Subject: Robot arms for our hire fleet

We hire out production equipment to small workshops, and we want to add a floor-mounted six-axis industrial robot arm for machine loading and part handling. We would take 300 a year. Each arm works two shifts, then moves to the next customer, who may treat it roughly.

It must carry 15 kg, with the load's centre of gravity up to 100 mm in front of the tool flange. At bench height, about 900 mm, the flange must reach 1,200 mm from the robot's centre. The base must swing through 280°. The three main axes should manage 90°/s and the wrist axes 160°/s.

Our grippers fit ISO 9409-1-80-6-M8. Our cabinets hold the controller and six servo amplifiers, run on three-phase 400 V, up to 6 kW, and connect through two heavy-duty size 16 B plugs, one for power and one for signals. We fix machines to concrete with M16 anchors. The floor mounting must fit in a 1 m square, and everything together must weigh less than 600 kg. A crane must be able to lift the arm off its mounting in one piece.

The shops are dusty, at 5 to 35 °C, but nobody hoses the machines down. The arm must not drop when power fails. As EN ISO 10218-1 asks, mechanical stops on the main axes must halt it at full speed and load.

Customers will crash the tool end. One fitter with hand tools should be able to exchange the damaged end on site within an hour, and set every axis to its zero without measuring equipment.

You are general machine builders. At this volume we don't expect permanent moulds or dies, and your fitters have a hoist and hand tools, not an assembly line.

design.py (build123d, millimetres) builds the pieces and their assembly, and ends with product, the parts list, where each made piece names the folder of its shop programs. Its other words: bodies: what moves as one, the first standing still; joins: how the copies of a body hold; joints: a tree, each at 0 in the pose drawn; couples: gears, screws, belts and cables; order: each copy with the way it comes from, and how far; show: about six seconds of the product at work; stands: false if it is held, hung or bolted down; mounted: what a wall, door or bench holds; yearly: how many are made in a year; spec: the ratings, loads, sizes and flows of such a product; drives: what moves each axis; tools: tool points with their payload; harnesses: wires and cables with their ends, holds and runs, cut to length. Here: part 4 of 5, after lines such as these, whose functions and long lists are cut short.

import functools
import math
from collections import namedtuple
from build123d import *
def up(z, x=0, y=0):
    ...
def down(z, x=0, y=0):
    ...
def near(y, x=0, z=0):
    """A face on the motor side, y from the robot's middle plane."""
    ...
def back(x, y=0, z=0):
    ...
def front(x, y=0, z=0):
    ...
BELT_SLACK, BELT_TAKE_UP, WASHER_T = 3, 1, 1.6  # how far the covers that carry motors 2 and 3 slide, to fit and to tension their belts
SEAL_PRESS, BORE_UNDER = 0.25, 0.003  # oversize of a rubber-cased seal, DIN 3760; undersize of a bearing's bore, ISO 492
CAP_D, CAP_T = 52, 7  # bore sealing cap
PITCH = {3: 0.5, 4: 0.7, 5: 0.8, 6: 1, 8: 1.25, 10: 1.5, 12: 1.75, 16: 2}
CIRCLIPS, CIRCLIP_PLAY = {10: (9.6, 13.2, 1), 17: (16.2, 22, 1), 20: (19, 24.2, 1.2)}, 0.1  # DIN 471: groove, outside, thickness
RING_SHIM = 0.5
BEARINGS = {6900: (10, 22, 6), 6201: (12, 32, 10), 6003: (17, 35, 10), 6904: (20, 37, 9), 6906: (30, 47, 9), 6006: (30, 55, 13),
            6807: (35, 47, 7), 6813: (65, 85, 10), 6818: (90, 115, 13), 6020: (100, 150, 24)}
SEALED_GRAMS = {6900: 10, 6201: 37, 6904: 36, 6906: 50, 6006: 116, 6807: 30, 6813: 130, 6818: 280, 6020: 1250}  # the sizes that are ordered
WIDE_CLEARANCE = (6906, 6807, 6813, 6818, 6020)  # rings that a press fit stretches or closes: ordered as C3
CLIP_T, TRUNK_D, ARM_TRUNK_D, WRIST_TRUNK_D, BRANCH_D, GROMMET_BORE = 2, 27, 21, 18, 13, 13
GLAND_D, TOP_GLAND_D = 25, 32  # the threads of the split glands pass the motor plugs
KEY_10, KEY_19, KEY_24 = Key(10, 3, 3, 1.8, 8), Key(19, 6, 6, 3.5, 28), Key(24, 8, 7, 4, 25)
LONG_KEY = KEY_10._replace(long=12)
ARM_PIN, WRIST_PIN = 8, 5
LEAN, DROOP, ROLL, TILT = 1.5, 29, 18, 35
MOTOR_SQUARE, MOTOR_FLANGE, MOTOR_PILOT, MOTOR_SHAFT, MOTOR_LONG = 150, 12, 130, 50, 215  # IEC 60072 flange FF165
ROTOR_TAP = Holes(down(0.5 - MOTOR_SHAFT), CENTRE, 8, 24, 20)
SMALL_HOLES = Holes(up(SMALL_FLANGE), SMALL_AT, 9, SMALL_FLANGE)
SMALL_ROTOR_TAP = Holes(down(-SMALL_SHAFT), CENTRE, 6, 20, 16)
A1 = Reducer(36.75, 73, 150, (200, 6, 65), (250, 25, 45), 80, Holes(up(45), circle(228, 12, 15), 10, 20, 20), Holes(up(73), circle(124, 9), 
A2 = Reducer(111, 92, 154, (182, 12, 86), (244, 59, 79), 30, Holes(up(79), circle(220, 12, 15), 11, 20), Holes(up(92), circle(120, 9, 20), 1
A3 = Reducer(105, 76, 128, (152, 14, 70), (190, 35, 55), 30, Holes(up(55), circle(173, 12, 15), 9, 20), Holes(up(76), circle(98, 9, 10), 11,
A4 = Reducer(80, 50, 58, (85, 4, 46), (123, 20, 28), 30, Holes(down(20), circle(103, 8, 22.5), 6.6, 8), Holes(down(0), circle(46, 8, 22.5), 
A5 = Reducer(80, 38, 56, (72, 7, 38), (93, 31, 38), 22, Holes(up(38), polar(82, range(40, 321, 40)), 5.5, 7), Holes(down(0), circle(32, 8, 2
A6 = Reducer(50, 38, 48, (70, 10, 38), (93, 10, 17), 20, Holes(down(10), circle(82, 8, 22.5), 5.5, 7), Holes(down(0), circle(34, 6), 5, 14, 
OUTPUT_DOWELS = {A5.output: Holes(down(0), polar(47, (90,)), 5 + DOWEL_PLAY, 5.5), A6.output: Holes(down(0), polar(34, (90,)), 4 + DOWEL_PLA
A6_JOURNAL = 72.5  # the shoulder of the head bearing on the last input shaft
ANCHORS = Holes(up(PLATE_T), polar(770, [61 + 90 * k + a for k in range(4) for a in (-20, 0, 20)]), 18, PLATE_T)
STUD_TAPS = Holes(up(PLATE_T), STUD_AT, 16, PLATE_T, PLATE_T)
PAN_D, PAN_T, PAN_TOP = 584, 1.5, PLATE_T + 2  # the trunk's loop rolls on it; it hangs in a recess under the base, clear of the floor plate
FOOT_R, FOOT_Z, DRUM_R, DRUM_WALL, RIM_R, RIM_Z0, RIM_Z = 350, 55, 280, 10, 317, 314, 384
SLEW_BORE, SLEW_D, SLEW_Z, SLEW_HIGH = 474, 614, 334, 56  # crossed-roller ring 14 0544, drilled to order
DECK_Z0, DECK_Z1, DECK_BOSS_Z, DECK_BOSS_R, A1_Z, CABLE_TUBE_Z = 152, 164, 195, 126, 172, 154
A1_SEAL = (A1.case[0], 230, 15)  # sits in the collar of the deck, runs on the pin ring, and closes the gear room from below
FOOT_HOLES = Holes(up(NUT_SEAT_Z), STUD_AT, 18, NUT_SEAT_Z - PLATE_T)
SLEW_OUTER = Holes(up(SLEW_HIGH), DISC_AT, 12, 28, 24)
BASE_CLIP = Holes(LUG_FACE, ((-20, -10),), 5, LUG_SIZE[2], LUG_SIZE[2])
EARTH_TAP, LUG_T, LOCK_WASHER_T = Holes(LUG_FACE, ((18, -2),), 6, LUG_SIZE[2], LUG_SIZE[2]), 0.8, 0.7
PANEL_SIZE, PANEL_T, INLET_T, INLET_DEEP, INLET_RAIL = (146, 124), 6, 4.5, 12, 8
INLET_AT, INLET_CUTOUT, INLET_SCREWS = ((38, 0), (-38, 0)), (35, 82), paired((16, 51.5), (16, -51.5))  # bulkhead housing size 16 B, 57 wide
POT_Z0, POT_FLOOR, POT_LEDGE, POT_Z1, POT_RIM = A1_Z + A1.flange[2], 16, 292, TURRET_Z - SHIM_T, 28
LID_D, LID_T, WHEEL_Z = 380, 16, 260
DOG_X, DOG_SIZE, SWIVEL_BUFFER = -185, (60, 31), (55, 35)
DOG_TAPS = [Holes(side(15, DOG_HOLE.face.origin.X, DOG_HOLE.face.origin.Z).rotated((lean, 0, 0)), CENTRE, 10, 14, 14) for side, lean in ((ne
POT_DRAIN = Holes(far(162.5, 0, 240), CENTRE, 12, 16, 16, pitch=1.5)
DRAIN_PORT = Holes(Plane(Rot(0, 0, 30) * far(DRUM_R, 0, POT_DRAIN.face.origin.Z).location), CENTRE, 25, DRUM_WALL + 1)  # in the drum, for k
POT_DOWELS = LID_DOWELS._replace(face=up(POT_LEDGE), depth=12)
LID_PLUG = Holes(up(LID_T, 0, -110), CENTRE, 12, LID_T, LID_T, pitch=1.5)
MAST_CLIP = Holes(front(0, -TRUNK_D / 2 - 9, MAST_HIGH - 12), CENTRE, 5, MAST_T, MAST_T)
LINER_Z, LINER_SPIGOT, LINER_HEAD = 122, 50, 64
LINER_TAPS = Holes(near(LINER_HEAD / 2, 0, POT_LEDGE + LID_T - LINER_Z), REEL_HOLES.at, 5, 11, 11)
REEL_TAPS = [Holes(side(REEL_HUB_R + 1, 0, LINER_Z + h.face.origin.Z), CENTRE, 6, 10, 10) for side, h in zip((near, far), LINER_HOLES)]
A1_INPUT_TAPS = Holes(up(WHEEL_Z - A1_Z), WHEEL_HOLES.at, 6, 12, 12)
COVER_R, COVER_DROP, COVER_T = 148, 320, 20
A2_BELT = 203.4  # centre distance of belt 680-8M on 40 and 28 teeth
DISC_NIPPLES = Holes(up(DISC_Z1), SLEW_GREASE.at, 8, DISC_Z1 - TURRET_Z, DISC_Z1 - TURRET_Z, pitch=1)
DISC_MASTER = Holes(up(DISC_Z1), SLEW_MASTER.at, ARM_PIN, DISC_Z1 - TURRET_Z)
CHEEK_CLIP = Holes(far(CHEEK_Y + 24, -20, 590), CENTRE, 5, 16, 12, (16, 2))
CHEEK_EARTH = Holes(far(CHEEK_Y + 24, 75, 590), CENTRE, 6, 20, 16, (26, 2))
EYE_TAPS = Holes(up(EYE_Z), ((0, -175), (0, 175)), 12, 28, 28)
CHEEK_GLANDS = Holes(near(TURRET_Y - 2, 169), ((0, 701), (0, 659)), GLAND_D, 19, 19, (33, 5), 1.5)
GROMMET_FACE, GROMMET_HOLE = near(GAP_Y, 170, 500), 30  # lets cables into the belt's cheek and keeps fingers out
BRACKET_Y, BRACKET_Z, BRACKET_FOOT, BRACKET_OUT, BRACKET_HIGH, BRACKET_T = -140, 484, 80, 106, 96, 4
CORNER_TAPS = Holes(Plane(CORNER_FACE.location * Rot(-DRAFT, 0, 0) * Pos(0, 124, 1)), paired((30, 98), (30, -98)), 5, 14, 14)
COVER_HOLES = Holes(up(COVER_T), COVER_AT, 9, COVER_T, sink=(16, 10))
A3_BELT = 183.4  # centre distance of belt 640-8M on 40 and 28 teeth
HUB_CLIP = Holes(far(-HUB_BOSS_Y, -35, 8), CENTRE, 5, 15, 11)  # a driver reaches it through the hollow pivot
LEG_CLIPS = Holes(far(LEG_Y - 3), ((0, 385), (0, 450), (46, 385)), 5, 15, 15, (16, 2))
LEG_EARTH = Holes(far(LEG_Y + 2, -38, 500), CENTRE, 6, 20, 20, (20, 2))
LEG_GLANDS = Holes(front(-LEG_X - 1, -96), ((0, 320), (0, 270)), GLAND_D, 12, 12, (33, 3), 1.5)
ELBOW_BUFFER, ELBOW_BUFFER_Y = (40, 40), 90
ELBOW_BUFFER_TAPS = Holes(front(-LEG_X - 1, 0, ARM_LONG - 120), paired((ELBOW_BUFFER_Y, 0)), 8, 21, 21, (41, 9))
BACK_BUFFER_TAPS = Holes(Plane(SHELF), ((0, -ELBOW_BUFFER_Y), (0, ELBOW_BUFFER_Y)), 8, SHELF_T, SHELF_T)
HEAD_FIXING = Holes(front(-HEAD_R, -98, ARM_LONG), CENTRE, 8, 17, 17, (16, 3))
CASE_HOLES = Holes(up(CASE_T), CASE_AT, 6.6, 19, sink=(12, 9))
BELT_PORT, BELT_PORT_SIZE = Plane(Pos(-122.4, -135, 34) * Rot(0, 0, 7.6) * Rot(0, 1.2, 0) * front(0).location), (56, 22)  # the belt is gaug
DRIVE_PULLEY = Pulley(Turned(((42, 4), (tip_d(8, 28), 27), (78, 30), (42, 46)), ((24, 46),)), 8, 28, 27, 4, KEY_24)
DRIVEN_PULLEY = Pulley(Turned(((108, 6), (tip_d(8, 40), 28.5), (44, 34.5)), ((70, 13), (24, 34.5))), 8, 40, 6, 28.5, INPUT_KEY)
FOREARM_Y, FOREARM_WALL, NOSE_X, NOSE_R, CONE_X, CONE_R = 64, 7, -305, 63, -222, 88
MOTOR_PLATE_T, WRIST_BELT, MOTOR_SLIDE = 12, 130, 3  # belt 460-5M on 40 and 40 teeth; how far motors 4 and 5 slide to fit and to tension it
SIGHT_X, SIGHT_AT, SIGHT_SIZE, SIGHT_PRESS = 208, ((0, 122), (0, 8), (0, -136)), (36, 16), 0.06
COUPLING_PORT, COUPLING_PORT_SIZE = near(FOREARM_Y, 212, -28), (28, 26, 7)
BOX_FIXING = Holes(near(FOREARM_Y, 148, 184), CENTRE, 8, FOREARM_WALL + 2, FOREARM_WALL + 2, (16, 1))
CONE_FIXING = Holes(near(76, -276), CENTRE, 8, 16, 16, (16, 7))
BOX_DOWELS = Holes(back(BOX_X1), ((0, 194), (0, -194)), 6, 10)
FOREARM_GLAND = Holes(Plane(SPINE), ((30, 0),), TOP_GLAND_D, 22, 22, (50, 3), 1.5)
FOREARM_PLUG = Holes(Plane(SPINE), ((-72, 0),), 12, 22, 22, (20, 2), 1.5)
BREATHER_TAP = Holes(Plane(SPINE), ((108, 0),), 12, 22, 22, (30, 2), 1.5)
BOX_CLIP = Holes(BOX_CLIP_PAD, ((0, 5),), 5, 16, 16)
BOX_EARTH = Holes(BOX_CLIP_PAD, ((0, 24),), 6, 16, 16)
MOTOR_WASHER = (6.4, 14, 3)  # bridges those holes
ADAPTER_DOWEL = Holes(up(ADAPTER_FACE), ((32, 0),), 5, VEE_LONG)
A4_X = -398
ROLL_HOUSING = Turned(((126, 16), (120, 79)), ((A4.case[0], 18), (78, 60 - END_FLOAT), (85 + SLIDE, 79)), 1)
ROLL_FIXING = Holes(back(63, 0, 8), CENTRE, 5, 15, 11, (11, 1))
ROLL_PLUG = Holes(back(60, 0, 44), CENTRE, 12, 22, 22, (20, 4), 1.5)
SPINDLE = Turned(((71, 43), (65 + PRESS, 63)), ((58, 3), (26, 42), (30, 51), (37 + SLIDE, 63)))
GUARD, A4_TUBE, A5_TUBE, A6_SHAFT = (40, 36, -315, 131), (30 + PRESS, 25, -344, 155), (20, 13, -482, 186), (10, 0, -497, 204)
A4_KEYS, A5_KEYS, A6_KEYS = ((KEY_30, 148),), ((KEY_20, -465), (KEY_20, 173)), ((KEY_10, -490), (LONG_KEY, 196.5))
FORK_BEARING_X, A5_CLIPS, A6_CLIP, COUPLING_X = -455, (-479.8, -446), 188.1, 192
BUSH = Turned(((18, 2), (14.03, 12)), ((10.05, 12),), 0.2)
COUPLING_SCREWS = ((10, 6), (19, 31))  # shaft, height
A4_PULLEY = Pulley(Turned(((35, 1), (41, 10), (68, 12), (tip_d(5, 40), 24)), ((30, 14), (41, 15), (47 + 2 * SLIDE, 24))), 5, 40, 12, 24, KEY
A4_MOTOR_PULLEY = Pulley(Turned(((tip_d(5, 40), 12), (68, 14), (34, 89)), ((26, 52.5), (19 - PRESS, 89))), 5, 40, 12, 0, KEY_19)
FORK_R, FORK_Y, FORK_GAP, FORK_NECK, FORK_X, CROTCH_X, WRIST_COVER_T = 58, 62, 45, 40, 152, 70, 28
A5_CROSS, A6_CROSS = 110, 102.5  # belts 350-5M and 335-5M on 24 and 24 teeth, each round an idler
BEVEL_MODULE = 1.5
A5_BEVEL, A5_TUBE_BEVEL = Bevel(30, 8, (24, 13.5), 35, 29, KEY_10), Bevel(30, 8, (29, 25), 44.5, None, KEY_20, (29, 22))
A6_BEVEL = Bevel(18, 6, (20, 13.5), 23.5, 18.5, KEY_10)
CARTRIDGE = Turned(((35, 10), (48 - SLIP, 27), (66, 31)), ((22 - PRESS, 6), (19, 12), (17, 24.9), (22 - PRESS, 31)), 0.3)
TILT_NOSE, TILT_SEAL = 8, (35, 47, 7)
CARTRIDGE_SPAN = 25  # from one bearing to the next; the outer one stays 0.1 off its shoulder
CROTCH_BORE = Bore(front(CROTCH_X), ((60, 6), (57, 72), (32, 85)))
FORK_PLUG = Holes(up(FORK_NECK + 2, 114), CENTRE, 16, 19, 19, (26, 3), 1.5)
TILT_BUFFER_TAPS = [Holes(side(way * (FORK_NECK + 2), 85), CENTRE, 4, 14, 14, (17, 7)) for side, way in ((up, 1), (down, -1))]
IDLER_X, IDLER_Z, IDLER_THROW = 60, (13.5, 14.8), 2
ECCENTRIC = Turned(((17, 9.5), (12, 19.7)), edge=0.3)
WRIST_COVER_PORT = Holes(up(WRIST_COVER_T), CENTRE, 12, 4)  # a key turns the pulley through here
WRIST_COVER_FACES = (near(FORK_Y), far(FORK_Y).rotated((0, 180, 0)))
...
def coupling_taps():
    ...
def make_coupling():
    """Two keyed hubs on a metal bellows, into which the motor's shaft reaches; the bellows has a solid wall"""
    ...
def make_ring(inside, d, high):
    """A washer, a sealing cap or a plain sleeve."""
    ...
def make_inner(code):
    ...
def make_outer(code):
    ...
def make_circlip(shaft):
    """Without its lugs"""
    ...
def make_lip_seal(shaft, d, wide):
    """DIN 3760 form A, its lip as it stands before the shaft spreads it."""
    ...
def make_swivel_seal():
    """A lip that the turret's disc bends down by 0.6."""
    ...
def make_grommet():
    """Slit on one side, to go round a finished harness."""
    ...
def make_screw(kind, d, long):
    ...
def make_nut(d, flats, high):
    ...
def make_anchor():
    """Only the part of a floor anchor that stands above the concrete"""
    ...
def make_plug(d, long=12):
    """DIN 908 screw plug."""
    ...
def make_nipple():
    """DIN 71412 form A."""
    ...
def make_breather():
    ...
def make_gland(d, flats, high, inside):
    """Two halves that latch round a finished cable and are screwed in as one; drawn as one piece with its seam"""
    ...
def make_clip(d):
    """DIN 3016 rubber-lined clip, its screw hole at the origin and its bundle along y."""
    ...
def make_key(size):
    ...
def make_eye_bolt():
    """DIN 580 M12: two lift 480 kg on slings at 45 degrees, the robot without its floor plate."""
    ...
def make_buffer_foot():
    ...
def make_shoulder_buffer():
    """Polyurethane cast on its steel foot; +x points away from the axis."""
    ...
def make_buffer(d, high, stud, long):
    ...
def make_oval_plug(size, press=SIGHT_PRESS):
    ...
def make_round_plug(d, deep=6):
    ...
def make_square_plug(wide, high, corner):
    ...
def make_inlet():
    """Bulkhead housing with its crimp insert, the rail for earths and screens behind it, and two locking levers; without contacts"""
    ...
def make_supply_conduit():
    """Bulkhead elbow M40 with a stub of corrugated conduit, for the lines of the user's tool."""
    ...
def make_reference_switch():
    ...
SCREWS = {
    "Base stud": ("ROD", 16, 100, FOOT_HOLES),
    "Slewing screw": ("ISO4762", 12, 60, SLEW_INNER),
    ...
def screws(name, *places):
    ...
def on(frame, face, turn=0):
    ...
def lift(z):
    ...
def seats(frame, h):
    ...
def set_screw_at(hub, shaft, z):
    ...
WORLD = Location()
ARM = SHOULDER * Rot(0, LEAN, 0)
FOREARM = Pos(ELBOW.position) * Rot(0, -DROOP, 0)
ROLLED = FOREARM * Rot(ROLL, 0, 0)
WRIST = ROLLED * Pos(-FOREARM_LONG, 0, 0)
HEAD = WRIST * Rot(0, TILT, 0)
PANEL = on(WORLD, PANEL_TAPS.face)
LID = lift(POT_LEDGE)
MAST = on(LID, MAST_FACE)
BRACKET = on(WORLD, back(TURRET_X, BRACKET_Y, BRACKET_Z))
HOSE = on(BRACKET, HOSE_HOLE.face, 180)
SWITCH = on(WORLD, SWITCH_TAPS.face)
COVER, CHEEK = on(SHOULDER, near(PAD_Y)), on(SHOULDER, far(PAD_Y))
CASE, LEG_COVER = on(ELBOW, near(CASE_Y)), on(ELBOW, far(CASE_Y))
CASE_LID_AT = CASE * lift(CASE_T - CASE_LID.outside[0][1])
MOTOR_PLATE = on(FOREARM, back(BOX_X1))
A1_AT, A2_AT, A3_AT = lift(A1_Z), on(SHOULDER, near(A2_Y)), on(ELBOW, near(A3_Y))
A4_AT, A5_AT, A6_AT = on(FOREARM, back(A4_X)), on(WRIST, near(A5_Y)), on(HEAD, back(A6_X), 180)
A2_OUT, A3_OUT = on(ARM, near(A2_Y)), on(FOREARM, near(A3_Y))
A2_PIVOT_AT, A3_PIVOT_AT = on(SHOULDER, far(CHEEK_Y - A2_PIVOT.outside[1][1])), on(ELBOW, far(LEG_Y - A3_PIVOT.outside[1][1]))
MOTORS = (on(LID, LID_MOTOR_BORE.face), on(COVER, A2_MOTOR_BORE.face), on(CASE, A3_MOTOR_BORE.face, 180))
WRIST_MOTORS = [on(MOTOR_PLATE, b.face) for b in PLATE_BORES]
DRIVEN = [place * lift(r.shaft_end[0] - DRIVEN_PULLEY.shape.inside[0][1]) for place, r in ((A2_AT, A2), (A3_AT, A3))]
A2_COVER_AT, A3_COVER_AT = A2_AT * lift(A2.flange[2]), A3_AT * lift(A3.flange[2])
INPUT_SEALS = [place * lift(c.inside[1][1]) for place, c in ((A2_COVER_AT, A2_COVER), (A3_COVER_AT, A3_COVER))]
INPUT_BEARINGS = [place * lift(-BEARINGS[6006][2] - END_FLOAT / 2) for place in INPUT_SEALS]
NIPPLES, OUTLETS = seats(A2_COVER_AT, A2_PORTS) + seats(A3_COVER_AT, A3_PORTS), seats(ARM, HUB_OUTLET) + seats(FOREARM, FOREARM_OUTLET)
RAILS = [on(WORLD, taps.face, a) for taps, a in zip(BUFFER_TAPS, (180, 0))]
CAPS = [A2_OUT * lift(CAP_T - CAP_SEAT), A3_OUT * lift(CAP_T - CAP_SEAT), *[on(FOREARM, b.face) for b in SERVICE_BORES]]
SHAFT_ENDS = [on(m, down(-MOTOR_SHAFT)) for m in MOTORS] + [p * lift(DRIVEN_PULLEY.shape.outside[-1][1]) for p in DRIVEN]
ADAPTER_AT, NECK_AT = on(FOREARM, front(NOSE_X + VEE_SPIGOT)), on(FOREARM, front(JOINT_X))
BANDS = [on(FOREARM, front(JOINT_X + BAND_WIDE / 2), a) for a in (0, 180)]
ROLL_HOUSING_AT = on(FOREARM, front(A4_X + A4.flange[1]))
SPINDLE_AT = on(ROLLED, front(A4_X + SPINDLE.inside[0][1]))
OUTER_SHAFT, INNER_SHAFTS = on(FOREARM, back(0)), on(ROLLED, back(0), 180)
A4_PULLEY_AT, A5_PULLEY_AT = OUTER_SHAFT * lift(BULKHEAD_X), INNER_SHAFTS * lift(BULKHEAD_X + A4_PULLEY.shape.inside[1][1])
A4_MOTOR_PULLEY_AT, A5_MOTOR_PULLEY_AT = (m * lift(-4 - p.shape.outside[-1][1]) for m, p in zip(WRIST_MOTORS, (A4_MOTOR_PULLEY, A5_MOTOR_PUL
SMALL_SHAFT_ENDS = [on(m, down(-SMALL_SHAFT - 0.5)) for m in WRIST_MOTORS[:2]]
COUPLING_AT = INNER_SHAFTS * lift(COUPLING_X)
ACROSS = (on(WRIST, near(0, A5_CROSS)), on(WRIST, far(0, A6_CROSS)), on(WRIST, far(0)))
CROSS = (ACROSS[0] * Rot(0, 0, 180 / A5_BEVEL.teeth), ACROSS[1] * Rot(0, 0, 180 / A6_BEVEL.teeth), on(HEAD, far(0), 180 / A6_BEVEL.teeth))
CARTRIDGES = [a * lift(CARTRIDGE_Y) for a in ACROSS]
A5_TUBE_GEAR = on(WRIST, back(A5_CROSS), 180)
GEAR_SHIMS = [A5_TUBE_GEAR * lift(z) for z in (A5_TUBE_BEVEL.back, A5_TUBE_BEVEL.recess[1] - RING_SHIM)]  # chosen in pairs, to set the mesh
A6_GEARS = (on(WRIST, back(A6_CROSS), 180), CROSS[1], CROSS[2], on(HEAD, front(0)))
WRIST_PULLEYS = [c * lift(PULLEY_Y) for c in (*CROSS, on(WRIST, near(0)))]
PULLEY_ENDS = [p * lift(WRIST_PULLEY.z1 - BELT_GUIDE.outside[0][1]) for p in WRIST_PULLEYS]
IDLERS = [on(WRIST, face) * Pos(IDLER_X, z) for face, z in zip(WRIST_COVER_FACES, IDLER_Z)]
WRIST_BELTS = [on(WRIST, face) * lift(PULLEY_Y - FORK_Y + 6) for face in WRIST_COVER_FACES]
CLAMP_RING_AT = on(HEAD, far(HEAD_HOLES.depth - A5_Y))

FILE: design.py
SEAL_RING_AT, FLANGE_AT = on(HEAD, front(HEAD_X + 2)), on(HEAD, front(A6_X + TOOL_FLANGE.inside[0][1]))

KEYS = {name: [shaft * Pos((key.shaft - KEY_10.shaft) / 2, 0, x) for shaft, (key, x) in places] + [c * lift(size[k]) for c, size in zip(CROSS, (A5_CROSS_SHAFT, A6_CROSS_SHAFT, A6_CROSS_SHAFT))]
        for name, k, places in (("Key", 2, ((OUTER_SHAFT, A4_KEYS[0]), (INNER_SHAFTS, A6_KEYS[0]))), ("Long key", 3, [(INNER_SHAFTS, seat) for seat in (*A5_KEYS, A6_KEYS[1])]))}
HUBS = [(A4_PULLEY_AT, A4_PULLEY), (CROSS[0], A5_BEVEL), *[(g, A6_BEVEL) for g in A6_GEARS]]
SET_SCREWS = [set_screw_at(place, hub.key.shaft, hub.screw) for place, hub in HUBS] + [set_screw_at(COUPLING_AT, *screw) for screw in COUPLING_SCREWS]

# name: bearing, and where each copy stands
BEARINGS_AT = {
    "Shoulder bearing": (6020, [A2_PIVOT_AT]),
    "Elbow bearing": (6818, [A3_PIVOT_AT]),
    "Input bearing": (6006, INPUT_BEARINGS),
    "Idler": (6201, [place * lift(ECCENTRIC.outside[0][1]) for place in IDLERS]),
    "Roll bearing": (6813, [SPINDLE_AT * lift(SPINDLE.outside[0][1])]),
    "Tilt bearing": (6807, [ACROSS[2] * lift(HEAD_Y - HEAD_BEARING_BORE.steps[0][1])]),
    "Bulkhead bearing": (6906, [A4_PULLEY_AT * lift(-9)]),
    "Pulley bearing": (6906, [A5_PULLEY_AT]),
    "Fork bearing": (6904, [INNER_SHAFTS * lift(FORK_BEARING_X)]),
    "Head bearing": (6003, [A6_AT * lift(A6_JOURNAL)]),
    "Cartridge bearing": (6900, [c * lift(z) for c in CARTRIDGES for z in (0, CARTRIDGE_SPAN)]),
}


def inner_rings(name):
    return [place * make_inner(BEARINGS_AT[name][0]) for place in BEARINGS_AT[name][1]]


def outer_rings(name):
    return [place * make_outer(BEARINGS_AT[name][0]) for place in BEARINGS_AT[name][1]]


TRUNK_CLIPS = (seats(WORLD, BASE_CLIP)[0] * Rot(0, 0, 90), on(MAST, MAST_CLIP.face))
ARM_CLIPS = seats(WORLD, CHEEK_CLIP) + seats(ARM, LEG_CLIPS)[:1]
BRANCH_CLIPS = [place * Rot(0, 0, 180) for place in (*seats(ARM, HUB_CLIP), seats(ARM, LEG_CLIPS)[2])]
WRIST_CLIPS = (seats(ARM, LEG_CLIPS)[1], seats(FOREARM, BOX_CLIP)[0] * Rot(0, 0, 90))
EARTHS = seats(WORLD, EARTH_TAP) + seats(WORLD, CHEEK_EARTH) + seats(ARM, LEG_EARTH) + seats(FOREARM, BOX_EARTH)
GLANDS = seats(WORLD, CHEEK_GLANDS) + seats(ARM, LEG_GLANDS)
GREASE_PLUGS = [seats(frame, h)[0] for frame, h in ((LID, LID_PLUG), (FOREARM, FOREARM_PLUG), (ROLL_HOUSING_AT, ROLL_PLUG), (HEAD, HEAD_PLUG))]
GROMMET = on(WORLD, GROMMET_FACE)
TOP_GLAND = seats(FOREARM, FOREARM_GLAND)[0]

if __name__ == "__main__":
    anchor, stud_nut, inlet, eye_bolt, key, long_key = make_anchor(), make_nut(16, 24, 14.8), make_inlet(), make_eye_bolt(), make_key(KEY_10), make_key(LONG_KEY)
    buffer_foot, wrist_clamp, tube_circlip, cover_plug = make_buffer_foot(), make_wrist_clamp(), make_circlip(20), make_round_plug(WRIST_COVER_PORT.d, WRIST_COVER_PORT.depth)
    shoulder_buffer, nipple, pot_shim, eccentric = make_shoulder_buffer(), make_nipple(), make_pot_shim(), make_eccentric()
    wrist_cover, cartridge, a6_cross_shaft, spacer = make_wrist_cover(), make_cartridge(), make_a6_cross_shaft(), make_spacer()
    wrist_belt, bush, belt_guide = make_belt(5, A4_PULLEY.teeth, A4_MOTOR_PULLEY.teeth, WRIST_BELT, 9), turned(BUSH), make_belt_guide()
    assembly = Compound(children=[
        WORLD * make_floor_plate(),  # Floor plate-1
        *[place * anchor for place in seats(WORLD, ANCHORS)],  # Floor anchor
        lift(PAN_TOP - PAN_T) * make_cable_pan(),  # Cable pan-1
        *screws("Pan screw", WORLD),  # Pan screw
        WORLD * make_base(),  # Base-1
        *screws("Base stud", lift(52)),  # Base stud

        *[place * make_ring(17, 30, 3) for place in seats(WORLD, FOOT_HOLES)],  # Stud washer
        *[place * lift(3) * stud_nut for place in seats(WORLD, FOOT_HOLES)],  # Stud nut
        *[place * lift(LUG_T) * make_ring(6.4, 11, LOCK_WASHER_T) for place in EARTHS],  # Earth lock washer
        *screws("Earth screw", *EARTHS),  # Earth screw
        PANEL * make_connector_panel(),  # Connector panel-1
        *screws("Panel screw", PANEL),  # Panel screw
        PANEL * Pos(*INLET_AT[0], PANEL_T) * inlet,  # Inlet-1
        PANEL * Pos(*INLET_AT[1], PANEL_T) * inlet,  # Signal inlet-1
        *screws("Inlet screw", PANEL),  # Inlet screw
        lift(CABLE_TUBE_Z) * make_cable_tube(),  # Cable tube-1
        lift(DECK_BOSS_Z - A1_SEAL[2]) * make_lip_seal(*A1_SEAL),  # A1 output seal-1
        on(WORLD, DRAIN_PORT.face) * make_round_plug(DRAIN_PORT.d),  # Drum plug-1
        lift(SLEW_Z) * make_slewing_inner(),  # Slewing inner ring-1
        lift(SLEW_Z) * make_slewing_outer(),  # Slewing outer ring-1
        *screws("Slewing screw", lift(SLEW_Z)),  # Slewing screw
        lift(RIM_Z) * make_swivel_seal(),  # Swivel seal-1
        A1_AT * make_reducer_output(A1),  # A1 carrier-1
        A1_AT * make_reducer_case(A1),  # A1 pin ring-1
        A1_AT * make_reducer_input(A1),  # A1 input-1
        *screws("A1 carrier screw", A1_AT),  # A1 carrier screw
        WORLD * make_gear_pot(),  # Gear pot-1
        on(WORLD, POT_DRAIN.face) * make_screw("ISO4026", 12, 10),  # Drain plug-1
        *[on(WORLD, h.face) * make_buffer(*SWIVEL_BUFFER, 10, 12) for h in DOG_TAPS],  # Swivel buffer
        *[lift(POT_Z1) * Rot(0, 0, a) * pot_shim for a in (0, 180)],  # Pot shim
        *screws("A1 case screw", WORLD),  # A1 case screw
        lift(WHEEL_Z) * make_a1_gear_wheel(),  # A1 gear wheel-1
        *screws("Wheel screw", lift(WHEEL_Z)),  # Wheel screw
        MOTORS[0] * lift(-MOTOR_SHAFT) * make_a1_pinion(),  # A1 pinion-1
        LID * make_pot_lid(),  # Pot lid-1
        *[place * lift(-10) * make_ring(0, 8.01, 20) for place in seats(WORLD, POT_DOWELS)],  # Lid dowel
        *screws("Pot lid screw", LID),  # Pot lid screw
        LID * lift(LID_T - 8) * make_lip_seal(60, 75, 8),  # Tube seal-1
        MAST * make_cable_mast(),  # Cable mast-1
        *screws("Mast screw", MAST),  # Mast screw
        lift(LINER_Z) * make_cable_liner(),  # Cable liner-1
        *[place * make_ring(5.3, 10, 8) for place in seats(lift(LINER_Z), LINER_TAPS)],  # Liner spacer
        *screws("Liner screw", MAST),  # Liner screw
        WORLD * make_cable_drum(),  # Cable drum-1
        *[on(WORLD, h.face) * lift(-1.5) * make_screw("ISO4026", 6, 10) for h in REEL_TAPS],  # Drum screw
        *[m * make_motor_flange() for m in MOTORS],  # Motor flange
        *[m * make_motor_stator() for m in MOTORS],  # Motor stator
        *[m * lift(44) * make_ring(140, 146, 8) for m in MOTORS],  # Motor band
        *[m * make_motor_brake() for m in MOTORS],  # Motor brake
        *[m * make_motor_resolver() for m in MOTORS],  # Motor resolver
        *[m * make_motor_rotor() for m in MOTORS],  # Motor rotor
        *screws("A1 motor screw", MOTORS[0]),  # A1 motor screw
        *screws("Motor screw", *MOTORS[1:]),  # Motor screw
        *[end * make_ring(9, 34, 3) for end in SHAFT_ENDS],  # End washer M8
        *screws("End screw M8", *SHAFT_ENDS),  # End screw M8
        WORLD * make_turret(),  # Turret-1
        *screws("Disc screw", WORLD),  # Disc screw
        *screws("Floor screw", WORLD),  # Floor screw
        *[place * nipple for place in (*seats(WORLD, DISC_NIPPLES), *NIPPLES)],  # Grease nipple
        seats(WORLD, DISC_MASTER)[0] * make_round_plug(ARM_PIN),  # Pin hole plug-1
        *[place * eye_bolt for place in seats(WORLD, EYE_TAPS)],  # Eye bolt
        *[place * shoulder_buffer for place in RAILS],  # Shoulder buffer
        *[place * buffer_foot for place in RAILS],  # Buffer foot
        *screws("Buffer screw", *RAILS),  # Buffer screw
        on(WORLD, CORNER_TAPS.face) * make_corner_plate(),  # Corner plate-1
        *screws("Corner screw", on(WORLD, CORNER_TAPS.face)),  # Corner screw
        SWITCH * make_reference_switch(),  # Reference switch-1
        *screws("Switch screw", SWITCH),  # Switch screw
        BRACKET * make_hose_bracket(),  # Hose bracket-1
        *screws("Bracket screw", BRACKET),  # Bracket screw
        HOSE * make_supply_conduit(),  # Supply conduit-1
        HOSE * make_nut(40, 46, 6),  # Conduit nut-1
        A2_AT * make_reducer_case(A2),  # A2 pin ring-1
        A2_OUT * make_reducer_output(A2),  # A2 carrier-1
        A2_AT * make_reducer_input(A2),  # A2 input-1
        A2_COVER_AT * make_a2_input_cover(),  # A2 input cover-1
        *screws("A2 case screw", A2_COVER_AT),  # A2 case screw
        *inner_rings("Input bearing"),  # Input bearing inner
        *outer_rings("Input bearing"),  # Input bearing outer
        *[place * make_lip_seal(30, 42, 7) for place in INPUT_SEALS],  # Input seal
        *[place * make_plug(12) for place in OUTLETS],  # Outlet plug
        *screws("A2 carrier screw", A2_OUT),  # A2 carrier screw
        A2_PIVOT_AT * make_shoulder_pivot(),  # Shoulder pivot-1
        *screws("A2 pivot screw", A2_PIVOT_AT),  # A2 pivot screw
        *inner_rings("Shoulder bearing"),  # Shoulder bearing inner
        *outer_rings("Shoulder bearing"),  # Shoulder bearing outer
        *[place * make_driven_pulley() for place in DRIVEN],  # Driven pulley
        *[m * lift(-MOTOR_SHAFT) * make_drive_pulley() for m in MOTORS[1:]],  # Drive pulley
        DRIVEN[0] * lift(DRIVEN_PULLEY.z0 + 1) * Rot(0, 0, -90) * make_belt(8, DRIVEN_PULLEY.teeth, DRIVE_PULLEY.teeth, A2_BELT, 20),  # A2 belt-1
        COVER * make_shoulder_cover(),  # Shoulder cover-1
        *[place * make_ring(8.4, 15, WASHER_T) for place in seats(COVER, COVER_HOLES)],  # Shoulder cover washer
        *screws("Shoulder cover screw", COVER),  # Shoulder cover screw
        COVER * lift(COVER_T) * make_hatch(),  # Hatch-1
        *screws("Hatch screw", COVER * lift(COVER_T)),  # Hatch screw
        CHEEK * make_cheek_cover(),  # Cheek cover-1
        *screws("Cheek cover screw", CHEEK),  # Cheek cover screw
        ARM * make_lower_arm(),  # Lower arm-1
        *[place * make_buffer(*ELBOW_BUFFER, 8, 10) for place in seats(ARM, ELBOW_BUFFER_TAPS)],  # Elbow buffer
        *[place * make_buffer(*ELBOW_BUFFER, 8, 10) for place in seats(ARM, BACK_BUFFER_TAPS)],  # Back buffer
        A3_AT * make_reducer_case(A3),  # A3 pin ring-1
        A3_OUT * make_reducer_output(A3),  # A3 carrier-1
        A3_AT * make_reducer_input(A3),  # A3 input-1
        A3_COVER_AT * make_a3_input_cover(),  # A3 input cover-1
        *screws("A3 case screw", A3_COVER_AT),  # A3 case screw
        *screws("A3 carrier screw", A3_OUT),  # A3 carrier screw
        A3_PIVOT_AT * make_elbow_pivot(),  # Elbow pivot-1
        *screws("A3 pivot screw", A3_PIVOT_AT),  # A3 pivot screw
        *inner_rings("Elbow bearing"),  # Elbow bearing inner
        *outer_rings("Elbow bearing"),  # Elbow bearing outer
        DRIVEN[1] * lift(DRIVEN_PULLEY.z0 + 1) * Rot(0, 0, -90) * make_belt(8, DRIVEN_PULLEY.teeth, DRIVE_PULLEY.teeth, A3_BELT, 20),  # A3 belt-1
        CASE * make_belt_case(),  # Belt case-1
        on(CASE, BELT_PORT) * make_oval_plug(BELT_PORT_SIZE, SEAL_PRESS),  # Belt port plug-1
        *[place * make_ring(6.4, 11, WASHER_T) for place in seats(CASE, CASE_HOLES)],  # Belt case washer
        *screws("Belt case screw", CASE),  # Belt case screw
        CASE_LID_AT * make_case_lid(),  # Case lid-1
        *screws("Case lid screw", CASE_LID_AT),  # Case lid screw
        LEG_COVER * make_leg_cover(),  # Leg cover-1
        *screws("Leg cover screw", LEG_COVER),  # Leg cover screw
        FOREARM * make_forearm(),  # Forearm-1
        *[on(FOREARM, near(FOREARM_Y, SIGHT_X)) * Pos(*at) * make_oval_plug(SIGHT_SIZE) for at in SIGHT_AT],  # Sight plug
        on(FOREARM, COUPLING_PORT) * make_square_plug(*COUPLING_PORT_SIZE),  # Coupling plug-1
        *[place * lift(-CAP_T) * make_ring(0, CAP_D + SEAL_PRESS, CAP_T) for place in CAPS],  # Service cap
        seats(FOREARM, BREATHER_TAP)[0] * make_breather(),  # Breather-1
        *screws("Blanking screw", *seats(ARM, HEAD_FIXING), *seats(FOREARM, BOX_FIXING), *seats(FOREARM, CONE_FIXING)),  # Blanking screw
        MOTOR_PLATE * make_motor_plate(),  # Motor plate-1
        *[MOTOR_PLATE * Pos(*at, -8) * make_ring(0, 6.01, 16) for at in BOX_DOWELS.at],  # Plate dowel
        *screws("Motor plate screw", MOTOR_PLATE),  # Motor plate screw
        *[m * make_wrist_motor_stator() for m in WRIST_MOTORS],  # Wrist motor stator
        *[m * make_wrist_motor_brake() for m in WRIST_MOTORS],  # Wrist motor brake
        *[m * make_wrist_motor_resolver() for m in WRIST_MOTORS],  # Wrist motor resolver
        *[m * Rot(0, 0, a) * make_wrist_motor_rotor() for m, a in zip(WRIST_MOTORS, (0, 0, ROLL + 180))],  # Wrist motor rotor
        *[place * make_ring(*MOTOR_WASHER) for m in WRIST_MOTORS for place in seats(m, SMALL_HOLES)],  # Wrist motor washer
        *screws("Wrist motor screw", *WRIST_MOTORS),  # Wrist motor screw
        *[end * make_ring(6.6, 24, 3) for end in SMALL_SHAFT_ENDS],  # End washer M6
        *screws("End screw M6", *SMALL_SHAFT_ENDS),  # End screw M6
        A4_MOTOR_PULLEY_AT * make_a4_motor_pulley(),  # A4 motor pulley-1
        A5_MOTOR_PULLEY_AT * make_a5_motor_pulley(),  # A5 motor pulley-1
        A4_PULLEY_AT * make_bearing_retainer(),  # Bearing retainer-1
        *screws("Retainer screw", A4_PULLEY_AT),  # Retainer screw
        A4_PULLEY_AT * make_a4_pulley(),  # A4 pulley-1
        A5_PULLEY_AT * make_a5_pulley(),  # A5 pulley-1
        *[place * lift(2) * Rot(0, 0, a) * wrist_belt for place, a in ((A4_MOTOR_PULLEY_AT, -90), (A5_MOTOR_PULLEY_AT, 90))],  # Motor belt
        COUPLING_AT * make_coupling(),  # Coupling-1
        OUTER_SHAFT * lift(GUARD[2]) * make_guard_tube(),  # Guard tube-1
        OUTER_SHAFT * lift(A4_TUBE[2]) * make_a4_drive_tube(),  # A4 drive tube-1
        INNER_SHAFTS * lift(A5_TUBE[2]) * make_a5_drive_tube(),  # A5 drive tube-1
        INNER_SHAFTS * lift(A6_SHAFT[2]) * make_a6_drive_shaft(),  # A6 drive shaft-1
        *[INNER_SHAFTS * lift(x) * tube_circlip for x in (A5_CLIPS[1], A5_CLIPS[0] + CIRCLIP_PLAY)],  # Tube circlip
        *[place * make_ring(20.1, 25, RING_SHIM) for place in GEAR_SHIMS],  # Gear shim
        INNER_SHAFTS * lift(A6_CLIP) * make_circlip(10),  # Shaft circlip-1
        *[on(INNER_SHAFTS, face) * bush for face in (up(A5_TUBE[2] - 2), down(A5_TUBE[3] + 2))],  # Shaft bush
        INNER_SHAFTS * lift(A5_TUBE[2] + 11) * make_lip_seal(10, 14, 3),  # Inner shaft seal-1
        on(SPINDLE_AT, down(SPINDLE.inside[1][1] + 7)) * make_lip_seal(20, 30, 7),  # Drive tube seal-1
        *inner_rings("Bulkhead bearing"),  # Bulkhead bearing inner
        *outer_rings("Bulkhead bearing"),  # Bulkhead bearing outer
        *inner_rings("Pulley bearing"),  # Pulley bearing inner
        *outer_rings("Pulley bearing"),  # Pulley bearing outer
        ADAPTER_AT * make_adapter_ring(),  # Adapter ring-1
        *screws("Adapter screw", ADAPTER_AT),  # Adapter screw
        seats(ADAPTER_AT, ADAPTER_DOWEL)[0] * lift(-8) * make_ring(0, 5.01, 12),  # Wrist dowel-1
        *[place * wrist_clamp for place in BANDS],  # Wrist clamp
        *screws("Wrist clamp screw", *BANDS),  # Wrist clamp screw
        NECK_AT * make_wrist_neck(),  # Wrist neck-1
        A4_AT * make_reducer_case(A4),  # A4 circular spline-1
        on(ROLLED, back(A4_X)) * make_reducer_output(A4),  # A4 flexspline-1
        A4_AT * make_reducer_input(A4),  # A4 wave generator-1
        ROLL_HOUSING_AT * make_roll_housing(),  # Roll housing-1
        *screws("Roll housing screw", NECK_AT),  # Roll housing screw
        *screws("Collar screw", *seats(ROLL_HOUSING_AT, ROLL_FIXING)),  # Collar screw
        SPINDLE_AT * make_roll_spindle(),  # Roll spindle-1
        *inner_rings("Roll bearing"),  # Roll bearing inner
        *outer_rings("Roll bearing"),  # Roll bearing outer
        ROLL_HOUSING_AT * lift(ROLL_HOUSING.outside[-1][1] - 8) * make_lip_seal(65, 85, 8),  # Roll seal-1
        WRIST * make_wrist_fork(),  # Wrist fork-1
        *screws("Fork screw", WRIST),  # Fork screw
        *inner_rings("Fork bearing"),  # Fork bearing inner
        *outer_rings("Fork bearing"),  # Fork bearing outer
        on(WRIST, back(CROTCH_X)) * make_ring(0, CROTCH_BORE.steps[0][0] + SEAL_PRESS, CROTCH_BORE.steps[0][1]),  # Fork cap-1
        *[place * make_plug(16) for place in seats(WRIST, FORK_PLUG)],  # Oil plug
        *[place * make_plug(12) for place in GREASE_PLUGS],  # Grease plug
        *[place * make_buffer(15, 8, 4, 6) for taps in TILT_BUFFER_TAPS for place in seats(WRIST, taps)],  # Tilt buffer
        A5_TUBE_GEAR * make_bevel_gear(A5_TUBE_BEVEL),  # A5 tube bevel gear-1
        CROSS[0] * make_bevel_gear(A5_BEVEL),  # A5 bevel gear-1
        *[place * make_bevel_gear(A6_BEVEL) for place in A6_GEARS],  # A6 bevel gear
        *[place * cartridge for place in CARTRIDGES[:2]],  # Cartridge
        CARTRIDGES[2] * lift(-TILT_NOSE) * make_tilt_cartridge(),  # Tilt cartridge-1
        *screws("Cartridge screw", *CARTRIDGES),  # Cartridge screw
        *inner_rings("Cartridge bearing"),  # Cartridge bearing inner
        *outer_rings("Cartridge bearing"),  # Cartridge bearing outer
        *[place * lift(CARTRIDGE.inside[1][1] - 5) * make_lip_seal(12, 19, 5) for place in CARTRIDGES],  # Cartridge seal
        CROSS[0] * lift(A5_CROSS_SHAFT[0]) * make_a5_cross_shaft(),  # A5 cross shaft-1
        *[c * lift(A6_CROSS_SHAFT[0]) * a6_cross_shaft for c in CROSS[1:]],  # A6 cross shaft
        *[c * lift(A6_BEVEL.back) * spacer for c in CROSS[1:]],  # Spacer
        *[place * lift(-RING_SHIM) * make_ring(10.1, 13.5, RING_SHIM) for place in WRIST_PULLEYS[:3]],  # Pulley shim
        *[place * make_wrist_pulley() for place in WRIST_PULLEYS],  # Wrist pulley
        *[end * belt_guide for end in PULLEY_ENDS],  # Belt guide
        *screws("End screw M4", *PULLEY_ENDS),  # End screw M4
        WRIST_BELTS[0] * make_belt(5, WRIST_PULLEY.teeth, WRIST_PULLEY.teeth, A5_CROSS, 9, (IDLER_X, IDLER_Z[0])),  # A5 belt-1
        WRIST_BELTS[1] * make_belt(5, WRIST_PULLEY.teeth, WRIST_PULLEY.teeth, A6_CROSS, 9, (IDLER_X, IDLER_Z[1])),  # A6 belt-1
        *[place * eccentric for place in IDLERS],  # Eccentric
        *inner_rings("Idler"),  # Idler inner
        *outer_rings("Idler"),  # Idler outer
        *screws("Idler screw", *IDLERS),  # Idler screw
        *[on(WRIST, face) * wrist_cover for face in WRIST_COVER_FACES],  # Wrist cover
        *screws("Wrist cover screw", *[on(WRIST, face) for face in WRIST_COVER_FACES]),  # Wrist cover screw
        *[on(WRIST, face) * lift(WRIST_COVER_T) * cover_plug for face in WRIST_COVER_FACES],  # Wrist cover plug
        A5_AT * make_reducer_case(A5),  # A5 circular spline-1
        on(HEAD, near(A5_Y)) * make_reducer_output(A5),  # A5 flexspline-1
        A5_AT * make_reducer_input(A5),  # A5 wave generator-1
        *screws("A5 case screw", A5_AT),  # A5 case screw
        HEAD * make_wrist_head(),  # Wrist head-1
        seats(HEAD, HEAD_DOWEL)[0] * lift(-4.5) * make_ring(0, 5.01, 10),  # Head dowel-1
        CLAMP_RING_AT * make_clamp_ring(),  # Clamp ring-1
        *screws("Head screw", CLAMP_RING_AT),  # Head screw
        *inner_rings("Tilt bearing"),  # Tilt bearing inner
        *outer_rings("Tilt bearing"),  # Tilt bearing outer
        ACROSS[2] * lift(HEAD_Y - TILT_SEAL[2]) * make_lip_seal(*TILT_SEAL),  # Tilt seal-1
        *inner_rings("Head bearing"),  # Head bearing inner
        *outer_rings("Head bearing"),  # Head bearing outer
        A6_AT * lift(A6_JOURNAL + BEARINGS[6003][2]) * make_circlip(17),  # Circlip-1
        A6_AT * make_reducer_case(A6),  # A6 circular spline-1
        A6_AT * make_reducer_output(A6),  # A6 flexspline-1
        A6_AT * make_reducer_input(A6),  # A6 wave generator-1
        SEAL_RING_AT * make_seal_carrier(),  # Seal carrier-1
        *screws("Seal ring screw", SEAL_RING_AT),  # Seal ring screw
        SEAL_RING_AT * lift(SEAL_RING.inside[0][1]) * make_lip_seal(55, 68, 8),  # Flange seal-1
        FLANGE_AT * make_tool_flange(),  # Tool flange-1
        seats(A6_AT, OUTPUT_DOWELS[A6.output])[0] * lift(-5) * make_ring(0, 4.01, 12),  # Flange dowel-1
        *screws("Flange screw", FLANGE_AT),  # Flange screw
        *[place * key for place in KEYS["Key"]],  # Key
        *[place * long_key for place in KEYS["Long key"]],  # Long key
        *[place * make_screw("ISO4026", 4, 5) for place in SET_SCREWS],  # Set screw
        *[place * make_clip(TRUNK_D) for place in TRUNK_CLIPS],  # Trunk clip
        *[place * make_clip(ARM_TRUNK_D) for place in ARM_CLIPS],  # Arm clip
        *[place * make_clip(WRIST_TRUNK_D) for place in WRIST_CLIPS],  # Forearm clip
        *[place * make_clip(BRANCH_D) for place in BRANCH_CLIPS],  # Branch clip
        *screws("Clip screw", *TRUNK_CLIPS, *BRANCH_CLIPS, *ARM_CLIPS, *WRIST_CLIPS),  # Clip screw
        GROMMET * make_grommet(),  # Grommet-1

        *[place * make_gland(GLAND_D, 27, 25, 7.5) for place in GLANDS],  # Cable gland
        TOP_GLAND * make_gland(TOP_GLAND_D, 36, 24, WRIST_TRUNK_D),  # Forearm gland-1
    ])

# ---------------------------------------------------------------- pieces

YELLOW, GREY, RUST, DARK = "#f3bf5e paint", "#62676b paint", "#9c5430 paint", "#202022 paint"
# The A356 castings leave the foundry solution treated and aged to T6; this is no step of its own on their sheets
# The spur gears are cut last, from bar that is quenched and tempered as sold, so nothing distorts their teeth
CAST_ALLOY, BAR_ALLOY, SHEET_STEEL, SHAFT_STEEL, GEAR_STEEL = "aluminium A356", "aluminium 6061-T6", "mild steel S235", "steel C45", "alloy steel 42CrMo4"
MADE = {
    (SHEET_STEEL, RUST): ["Floor plate"],
    ("cast iron", GREY): ["Base"],
    (SHEET_STEEL, GREY): ["Connector panel"],
    (CAST_ALLOY, YELLOW): ["Turret", "Shoulder cover", "Lower arm", "Belt case", "Leg cover", "Forearm", "Wrist fork", "Wrist cover", "Wrist head"],
    (CAST_ALLOY, "aluminium"): ["Gear pot", "Cable drum"],
    (SHEET_STEEL, YELLOW): ["Hatch", "Cheek cover", "Corner plate", "Hose bracket"],
    (SHEET_STEEL, "zinc steel"): ["Cable mast", "Cable pan", "Bearing retainer"],
    ("acetal (POM)", "black plastic"): ["Cable liner"],
    (SHEET_STEEL, "steel"): ["Pot shim"],
    (BAR_ALLOY, YELLOW): ["Case lid", "Motor plate", "Wrist neck", "Roll housing"],
    (BAR_ALLOY, "aluminium"): ["Pot lid", "Adapter ring", "Guard tube", "Seal carrier", "Driven pulley", "A4 pulley", "Wrist clamp", "A2 input cover", "A3 input cover"],
    (SHAFT_STEEL, "steel"): ["Cable tube", "Shoulder pivot", "Elbow pivot", "Drive pulley", "Roll spindle", "A4 drive tube", "A5 drive tube", "A6 drive shaft",
                             "Cartridge", "A5 cross shaft", "A6 cross shaft", "Spacer", "Belt guide", "Eccentric", "Clamp ring", "A4 motor pulley", "A5 motor pulley",
                             "Tilt cartridge", "A5 pulley", "Wrist pulley"],
    (SHAFT_STEEL, RUST): ["Tool flange"],
    (GEAR_STEEL, "steel"): ["A1 gear wheel", "A1 pinion"],
}


def tapped(h):
    return [{"male": False, "d": h.d, "pitch": h.pitch or PITCH[h.d], "from": list(h.face.from_local_coords(at)), "to": list(h.face.from_local_coords((*at, -h.tap)))} for at in h.at]


def threaded(d, pitch, z0, z1, male=True):
    return [{"male": male, "d": d, "pitch": pitch, "from": [0, 0, z0], "to": [0, 0, z1]}]


def bought(name, grams, material="steel", finish=None, threads=None):
    return {"bought": name, "grams": grams, "material": material, "finish": finish or material, **({"threads": threads} if threads else {})}


def bevel(b, grams):
    return bought(f"hardened mitre gear, module {BEVEL_MODULE}, {b.teeth} teeth, bore {b.key.shaft} with keyway", grams, threads=tapped(set_screw_hole(b.hub[0], b.key.shaft, b.screw)) if b.screw else None)


MOTOR = "AC servo motor 400 V 2.5 kW, 8 Nm, 3000 rpm, 6 A, with 24 V holding brake 12 Nm and resolver"
WRIST_MOTOR = "AC servo motor 400 V 0.5 kW, 1.6 Nm, 3000 rpm, 1.5 A, with 24 V holding brake 2 Nm and resolver"
UNIT = {
    1: "hollow cycloidal reducer size 100C, case ground h6 for a shaft seal, 36.75:1, 980 Nm",
    2: "cycloidal reducer size 110E with main bearings and output seal, 111:1, 1078 Nm",
    3: "cycloidal reducer size 40E with main bearings and output seal, 105:1, 412 Nm",
    4: "sealed hollow-shaft strain wave reducer size 20 with crossed-roller bearing, 80:1, 44 Nm",
    5: "sealed strain wave reducer size 20 with input shaft and crossed-roller bearing, 80:1, 44 Nm",
    6: "sealed strain wave reducer size 20 with input shaft and crossed-roller bearing, 50:1, 33 Nm",
}
RAIL = "polyurethane buffer rail 40 x 228 on a steel foot, 90 Shore A, 170 J at each end"
RUBBER = ("rubber NBR", "black rubber")

PIECES = {
    **{name: {"folder": name.lower().replace(" ", "_"), "material": material, "finish": finish} for (material, finish), names in MADE.items() for name in names},
    **{name: {"bought": f"{kind} M{d}x{long}"} for name, (kind, d, long, _) in SCREWS.items()},
    **{f"{name} {ring}": bought(f"sealed ball bearing {code}-2RS{' C3' * (code in WIDE_CLEARANCE)}", round(share * SEALED_GRAMS[code], 1)) if code in SEALED_GRAMS else {"bought": f"BEARING {code}"}
       for name, (code, _) in BEARINGS_AT.items() for ring, share in (("inner", 0.3), ("outer", 0.7))},
    "Motor flange": bought(MOTOR, 1700, finish=DARK),
    "Motor stator": bought(MOTOR, 6000, finish="#a9adb0 paint"),
    "Motor band": bought(MOTOR, 80, finish="#8a3a1e paint"),
    "Motor brake": bought(MOTOR, 1800, finish="#b9bcbf paint"),
    "Motor resolver": bought(MOTOR, 800, "aluminium"),
    "Motor rotor": bought(MOTOR, 3400, threads=tapped(ROTOR_TAP)),
    "Wrist motor stator": bought(WRIST_MOTOR, 2200, finish="#37393c paint"),
    "Wrist motor brake": bought(WRIST_MOTOR, 1100, finish="#8d9295 paint"),
    "Wrist motor resolver": bought(WRIST_MOTOR, 300, "aluminium", DARK),
    "Wrist motor rotor": bought(WRIST_MOTOR, 950, threads=tapped(SMALL_ROTOR_TAP)),
    "A1 pin ring": bought(UNIT[1], 9500, threads=tapped(A1.case_holes)),
    "A1 carrier": bought(UNIT[1], 8500),
    "A1 input": bought(UNIT[1], 1500, threads=tapped(A1_INPUT_TAPS)),
    "A2 pin ring": bought(UNIT[2], 7000),
    "A2 carrier": bought(UNIT[2], 9700),
    "A2 input": bought(UNIT[2], 700, threads=tapped(input_tap(A2))),
    "A3 pin ring": bought(UNIT[3], 3500),
    "A3 carrier": bought(UNIT[3], 5300),
    "A3 input": bought(UNIT[3], 550, threads=tapped(input_tap(A3))),
    "A4 circular spline": bought(UNIT[4], 950),
    "A4 flexspline": bought(UNIT[4], 320, threads=tapped(A4.output_holes)),
    "A4 wave generator": bought(UNIT[4], 330),
    "A5 circular spline": bought(UNIT[5], 600),
    "A5 flexspline": bought(UNIT[5], 340, threads=tapped(A5.output_holes)),
    "A5 wave generator": bought(UNIT[5], 220, threads=tapped(input_tap(A5))),
    "A6 circular spline": bought(UNIT[6], 600),
    "A6 flexspline": bought(UNIT[6], 250, threads=tapped(A6.output_holes)),
    "A6 wave generator": bought(UNIT[6], 280),
    "Slewing inner ring": bought("crossed-roller slewing bearing 474 x 614 x 56", 18500),
    "Slewing outer ring": bought("crossed-roller slewing bearing 474 x 614 x 56", 24500, threads=tapped(SLEW_OUTER)),
    "A5 tube bevel gear": bevel(A5_TUBE_BEVEL, 95),
    "A5 bevel gear": bevel(A5_BEVEL, 95),
    "A6 bevel gear": bevel(A6_BEVEL, 27),
    "A2 belt": bought("toothed belt HTD 680-8M-20", 80, "rubber CR", "black rubber"),
    "A3 belt": bought("toothed belt HTD 640-8M-20", 75, "rubber CR", "black rubber"),
    "Motor belt": bought("toothed belt HTD 460-5M-9", 16, "rubber CR", "black rubber"),
    "A5 belt": bought("toothed belt HTD 350-5M-9", 12, "rubber CR", "black rubber"),
    "A6 belt": bought("toothed belt HTD 335-5M-9", 12, "rubber CR", "black rubber"),
    "Coupling": bought("metal bellows coupling 40 x 38, 10 Nm, bores 19 and 10 with keyways", 90, "aluminium", threads=[t for h in coupling_taps() for t in tapped(h)]),
    "Shaft bush": bought("sintered flanged bush 10 x 14 x 12", 7, "sintered bronze", "bronze"),
    "Key": bought("parallel key DIN 6885 A 3 x 3 x 8", 0.5),
    "Long key": bought("parallel key DIN 6885 A 3 x 3 x 12", 0.8),
    "Gear shim": bought("shim ring 20 x 25 x 0.5", 0.7),
    "Pulley shim": bought("shim ring 10 x 13.5 x 0.5", 0.3),
    "Set screw": {"bought": "ISO4026 M4x5"},
    "End washer M8": bought("shaft end washer 9 x 34 x 3", 20),
    "End washer M6": bought("shaft end washer 6.6 x 24 x 3", 10),
    "Wrist motor washer": bought("hardened thick washer 6.4 x 14 x 3", 3),
    "Shoulder cover washer": bought("washer ISO 7092 8.4 x 15 x 1.6", 1.5),
    "Belt case washer": bought("washer ISO 7092 6.4 x 11 x 1.6", 0.8),
    **{name: {**bought(f"circlip DIN 471 {d} x {CIRCLIPS[d][2]}", grams, "spring steel", "blackened steel"), "flexible": True}
       for name, d, grams in (("Circlip", 17, 0.8), ("Shaft circlip", 10, 0.3))},
    "Tube circlip": bought("circlip DIN 471 20 x 1.2", 1.3, "spring steel", "blackened steel"),
    "Drum screw": {"bought": "ISO4026 M6x10"},
    "Liner spacer": bought("spacer sleeve 5.3 x 10 x 8", 3.5, finish="zinc steel"),
    "Lid dowel": {"bought": "ISO2338 8x20"},
    "Wrist dowel": {"bought": "ISO2338 5x12"},
    "Earth lock washer": bought("serrated lock washer DIN 6798 A 6.4", 0.4, finish="zinc steel"),
    "Plate dowel": {"bought": "ISO2338 6x16"},
    "Head dowel": {"bought": "ISO2338 5x10"},
    "Flange dowel": {"bought": "ISO2338 4x12"},
    "Stud washer": {"bought": "ISO7089 M16"},
    "Stud nut": {"bought": "ISO4032 M16"},
    "Floor anchor": bought("heavy-duty floor anchor M16 with washer", 110, finish="zinc steel"),
    "Eye bolt": bought("lifting eye bolt DIN 580 M12", 170, finish=YELLOW, threads=threaded(12, 1.75, 0, -20.5)),
    # Fork and head take fluid grease; the second M12 plug only closes a look-in hole in the dry forearm
    "Oil plug": bought("screw plug DIN 908 M16 x 1.5", 22, finish="blackened steel", threads=threaded(16, 1.5, 0, -12)),
    "Grease plug": bought("screw plug DIN 908 M12 x 1.5", 13, finish="blackened steel", threads=threaded(12, 1.5, 0, -12)),
    "Drain plug": bought("taper screw plug DIN 906 M12 x 1.5", 6, finish="blackened steel", threads=threaded(12, 1.5, 0, -10)),
    "Outlet plug": bought("screw plug DIN 908 M12 x 1.5, zinc plated", 13, finish="zinc steel", threads=threaded(12, 1.5, 0, -12)),
    "Grease nipple": bought("grease nipple DIN 71412 A M8 x 1", 4, finish="zinc steel", threads=threaded(8, 1, 0, -5.5)),
    "Breather": bought("breather cap with membrane M12 x 1.5", 8, "PA6", "black plastic", threaded(12, 1.5, 0, -10)),
    "Swivel seal": bought("axial lip seal profile 8 x 4.6, as a ring of 628", 45, *RUBBER),
    "A1 output seal": bought("shaft seal DIN 3760 A 200 x 230 x 15", 210, *RUBBER),
    "Tilt seal": bought("shaft seal DIN 3760 A 35 x 47 x 7", 9, *RUBBER),
    "Tube seal": bought("shaft seal DIN 3760 A 60 x 75 x 8", 20, *RUBBER),
    "Roll seal": bought("shaft seal DIN 3760 A 65 x 85 x 8", 26, *RUBBER),
    "Flange seal": bought("shaft seal DIN 3760 A 55 x 68 x 8", 16, *RUBBER),
    "Input seal": bought("shaft seal DIN 3760 A 30 x 42 x 7", 8, *RUBBER),
    "Drive tube seal": bought("shaft seal DIN 3760 A 20 x 30 x 7", 5, *RUBBER),
    "Cartridge seal": bought("shaft seal form A 12 x 19 x 5", 2, *RUBBER),
    "Inner shaft seal": bought("shaft sealing ring G 10 x 14 x 3", 0.5, *RUBBER),
    "Service cap": bought("bore sealing cap 52 x 7", 18, *RUBBER),
    "Fork cap": bought("bore sealing cap 60 x 6", 22, "rubber NBR", YELLOW),
    "Grommet": bought(f"slit cable grommet for a hole of 30 in a wall of 11, bore {GROMMET_BORE}", 17, *RUBBER),
    "Sight plug": bought("oval blanking plug 36 x 16", 3, "HDPE", "#8d97a3 plastic"),
    "Belt port plug": bought("oval blanking plug 56 x 22", 9, *RUBBER),
    "Coupling plug": bought("rectangular blanking plug 28 x 26", 4, "HDPE", "#5a1f1a plastic"),
    "Drum plug": bought("round blanking plug 25", 4, *RUBBER),
    "Pin hole plug": bought("round blanking plug 8", 0.5, *RUBBER),
    "Wrist cover plug": bought("round blanking plug 12", 0.8, "TPE", "#e8d9b0 plastic"),
    "Swivel buffer": bought("polyurethane stop buffer 55 x 35, 90 Shore A, 280 J, stud M10", 150, "TPU", "#3a2a26 plastic", threaded(10, 1.5, 0, -12)),
    "Back buffer": bought("polyurethane stop buffer 40 x 40, 80 Shore A, 95 J, stud M8", 85, "TPU", "#3a2a26 plastic", threaded(8, 1.25, 0, -10)),
    "Tilt buffer": bought("polyurethane stop buffer 15 x 8, 90 Shore A, stud M4", 4, "TPU", YELLOW, threaded(4, 0.7, 0, -6)),
    "Shoulder buffer": bought(RAIL, 310, "TPU", "#3a2a26 plastic"),
    "Buffer foot": bought(RAIL, 570, finish="#3a2a26 paint"),
    "Elbow buffer": bought("polyurethane stop buffer 40 x 40, 80 Shore A, 95 J, stud M8", 85, "TPU", "#3a2a26 plastic", threaded(8, 1.25, 0, -10)),
    "Inlet": bought("heavy-duty bulkhead connector size 16 B, crimp insert with 40 contacts 500 V 16 A, earth and screen rail on its leading earth contact", 290, "aluminium", "grey paint"),
    "Signal inlet": bought("heavy-duty bulkhead connector size 16 B, crimp insert with 72 contacts 250 V 10 A, screen rail on its leading earth contact", 280, "aluminium", "grey paint"),
    "Reference switch": bought("inductive position switch 24 V with M8 socket, side face, 20 mm range on all metals", 110, "PBT-GF30", "#3a2a26 plastic"),
    "Supply conduit": bought("bulkhead elbow M40 with corrugated conduit NW36", 190, "PA6", "black plastic", threaded(40, 1.5, -BRACKET_T, 9)),
    "Conduit nut": bought("lock nut M40 x 1.5", 8, "PA6", "black plastic", threaded(40, 1.5, 0, 6, male=False)),
    "Cable gland": bought("split cable gland M25 x 1.5 for cables of 5 to 8", 14, "PA6", "black plastic", threaded(GLAND_D, 1.5, 0, -8)),
    "Forearm gland": bought("split cable gland M32 x 1.5 for a bundle of 18", 18, "PA6", "black plastic", threaded(TOP_GLAND_D, 1.5, 0, -8)),
    **{name: bought(f"rubber-lined cable clip DIN 3016, {d} mm", d, finish="blackened steel")
       for name, d in (("Trunk clip", TRUNK_D), ("Arm clip", ARM_TRUNK_D), ("Forearm clip", WRIST_TRUNK_D), ("Branch clip", BRANCH_D))},
}
PIECES["Floor plate"]["threads"] = tapped(STUD_TAPS)

# ---------------------------------------------------------------- bodies and order of assembly

BODIES = {"base": []}
TAKEN = {}
UP, DOWN, NEAR, FAR, REAR = Vector(0, 0, 1), Vector(0, 0, -1), Vector(0, -1, 0), Vector(0, 1, 0), Vector(1, 0, 0)


def way(frame, x=0, y=0, z=0):
    return (frame * Pos(x, y, z)).position - frame.position


def point(frame, x=0, y=0, z=0):
    return list((frame * Pos(x, y, z)).position)


def take(body, *names, count=1):
    """The next copies of these pieces, which move with this body; of screws, a whole set."""
    copies = []
    for name in names:
        for _ in range(count * len(SCREWS[name][3].at) if name in SCREWS else count):
            TAKEN[name] = TAKEN.get(name, 0) + 1
            copies.append(f"{name}-{TAKEN[name]}")
    BODIES.setdefault(body, []).extend(copies)
    return copies


def put(copies, direction, travel):
    return {"put": copies, "from": list(direction), "travel": travel}


def stack(body, direction, travel, *names):
    """One piece after the other, all from the same side."""
    return [put(take(body, name), direction, travel) for name in names]
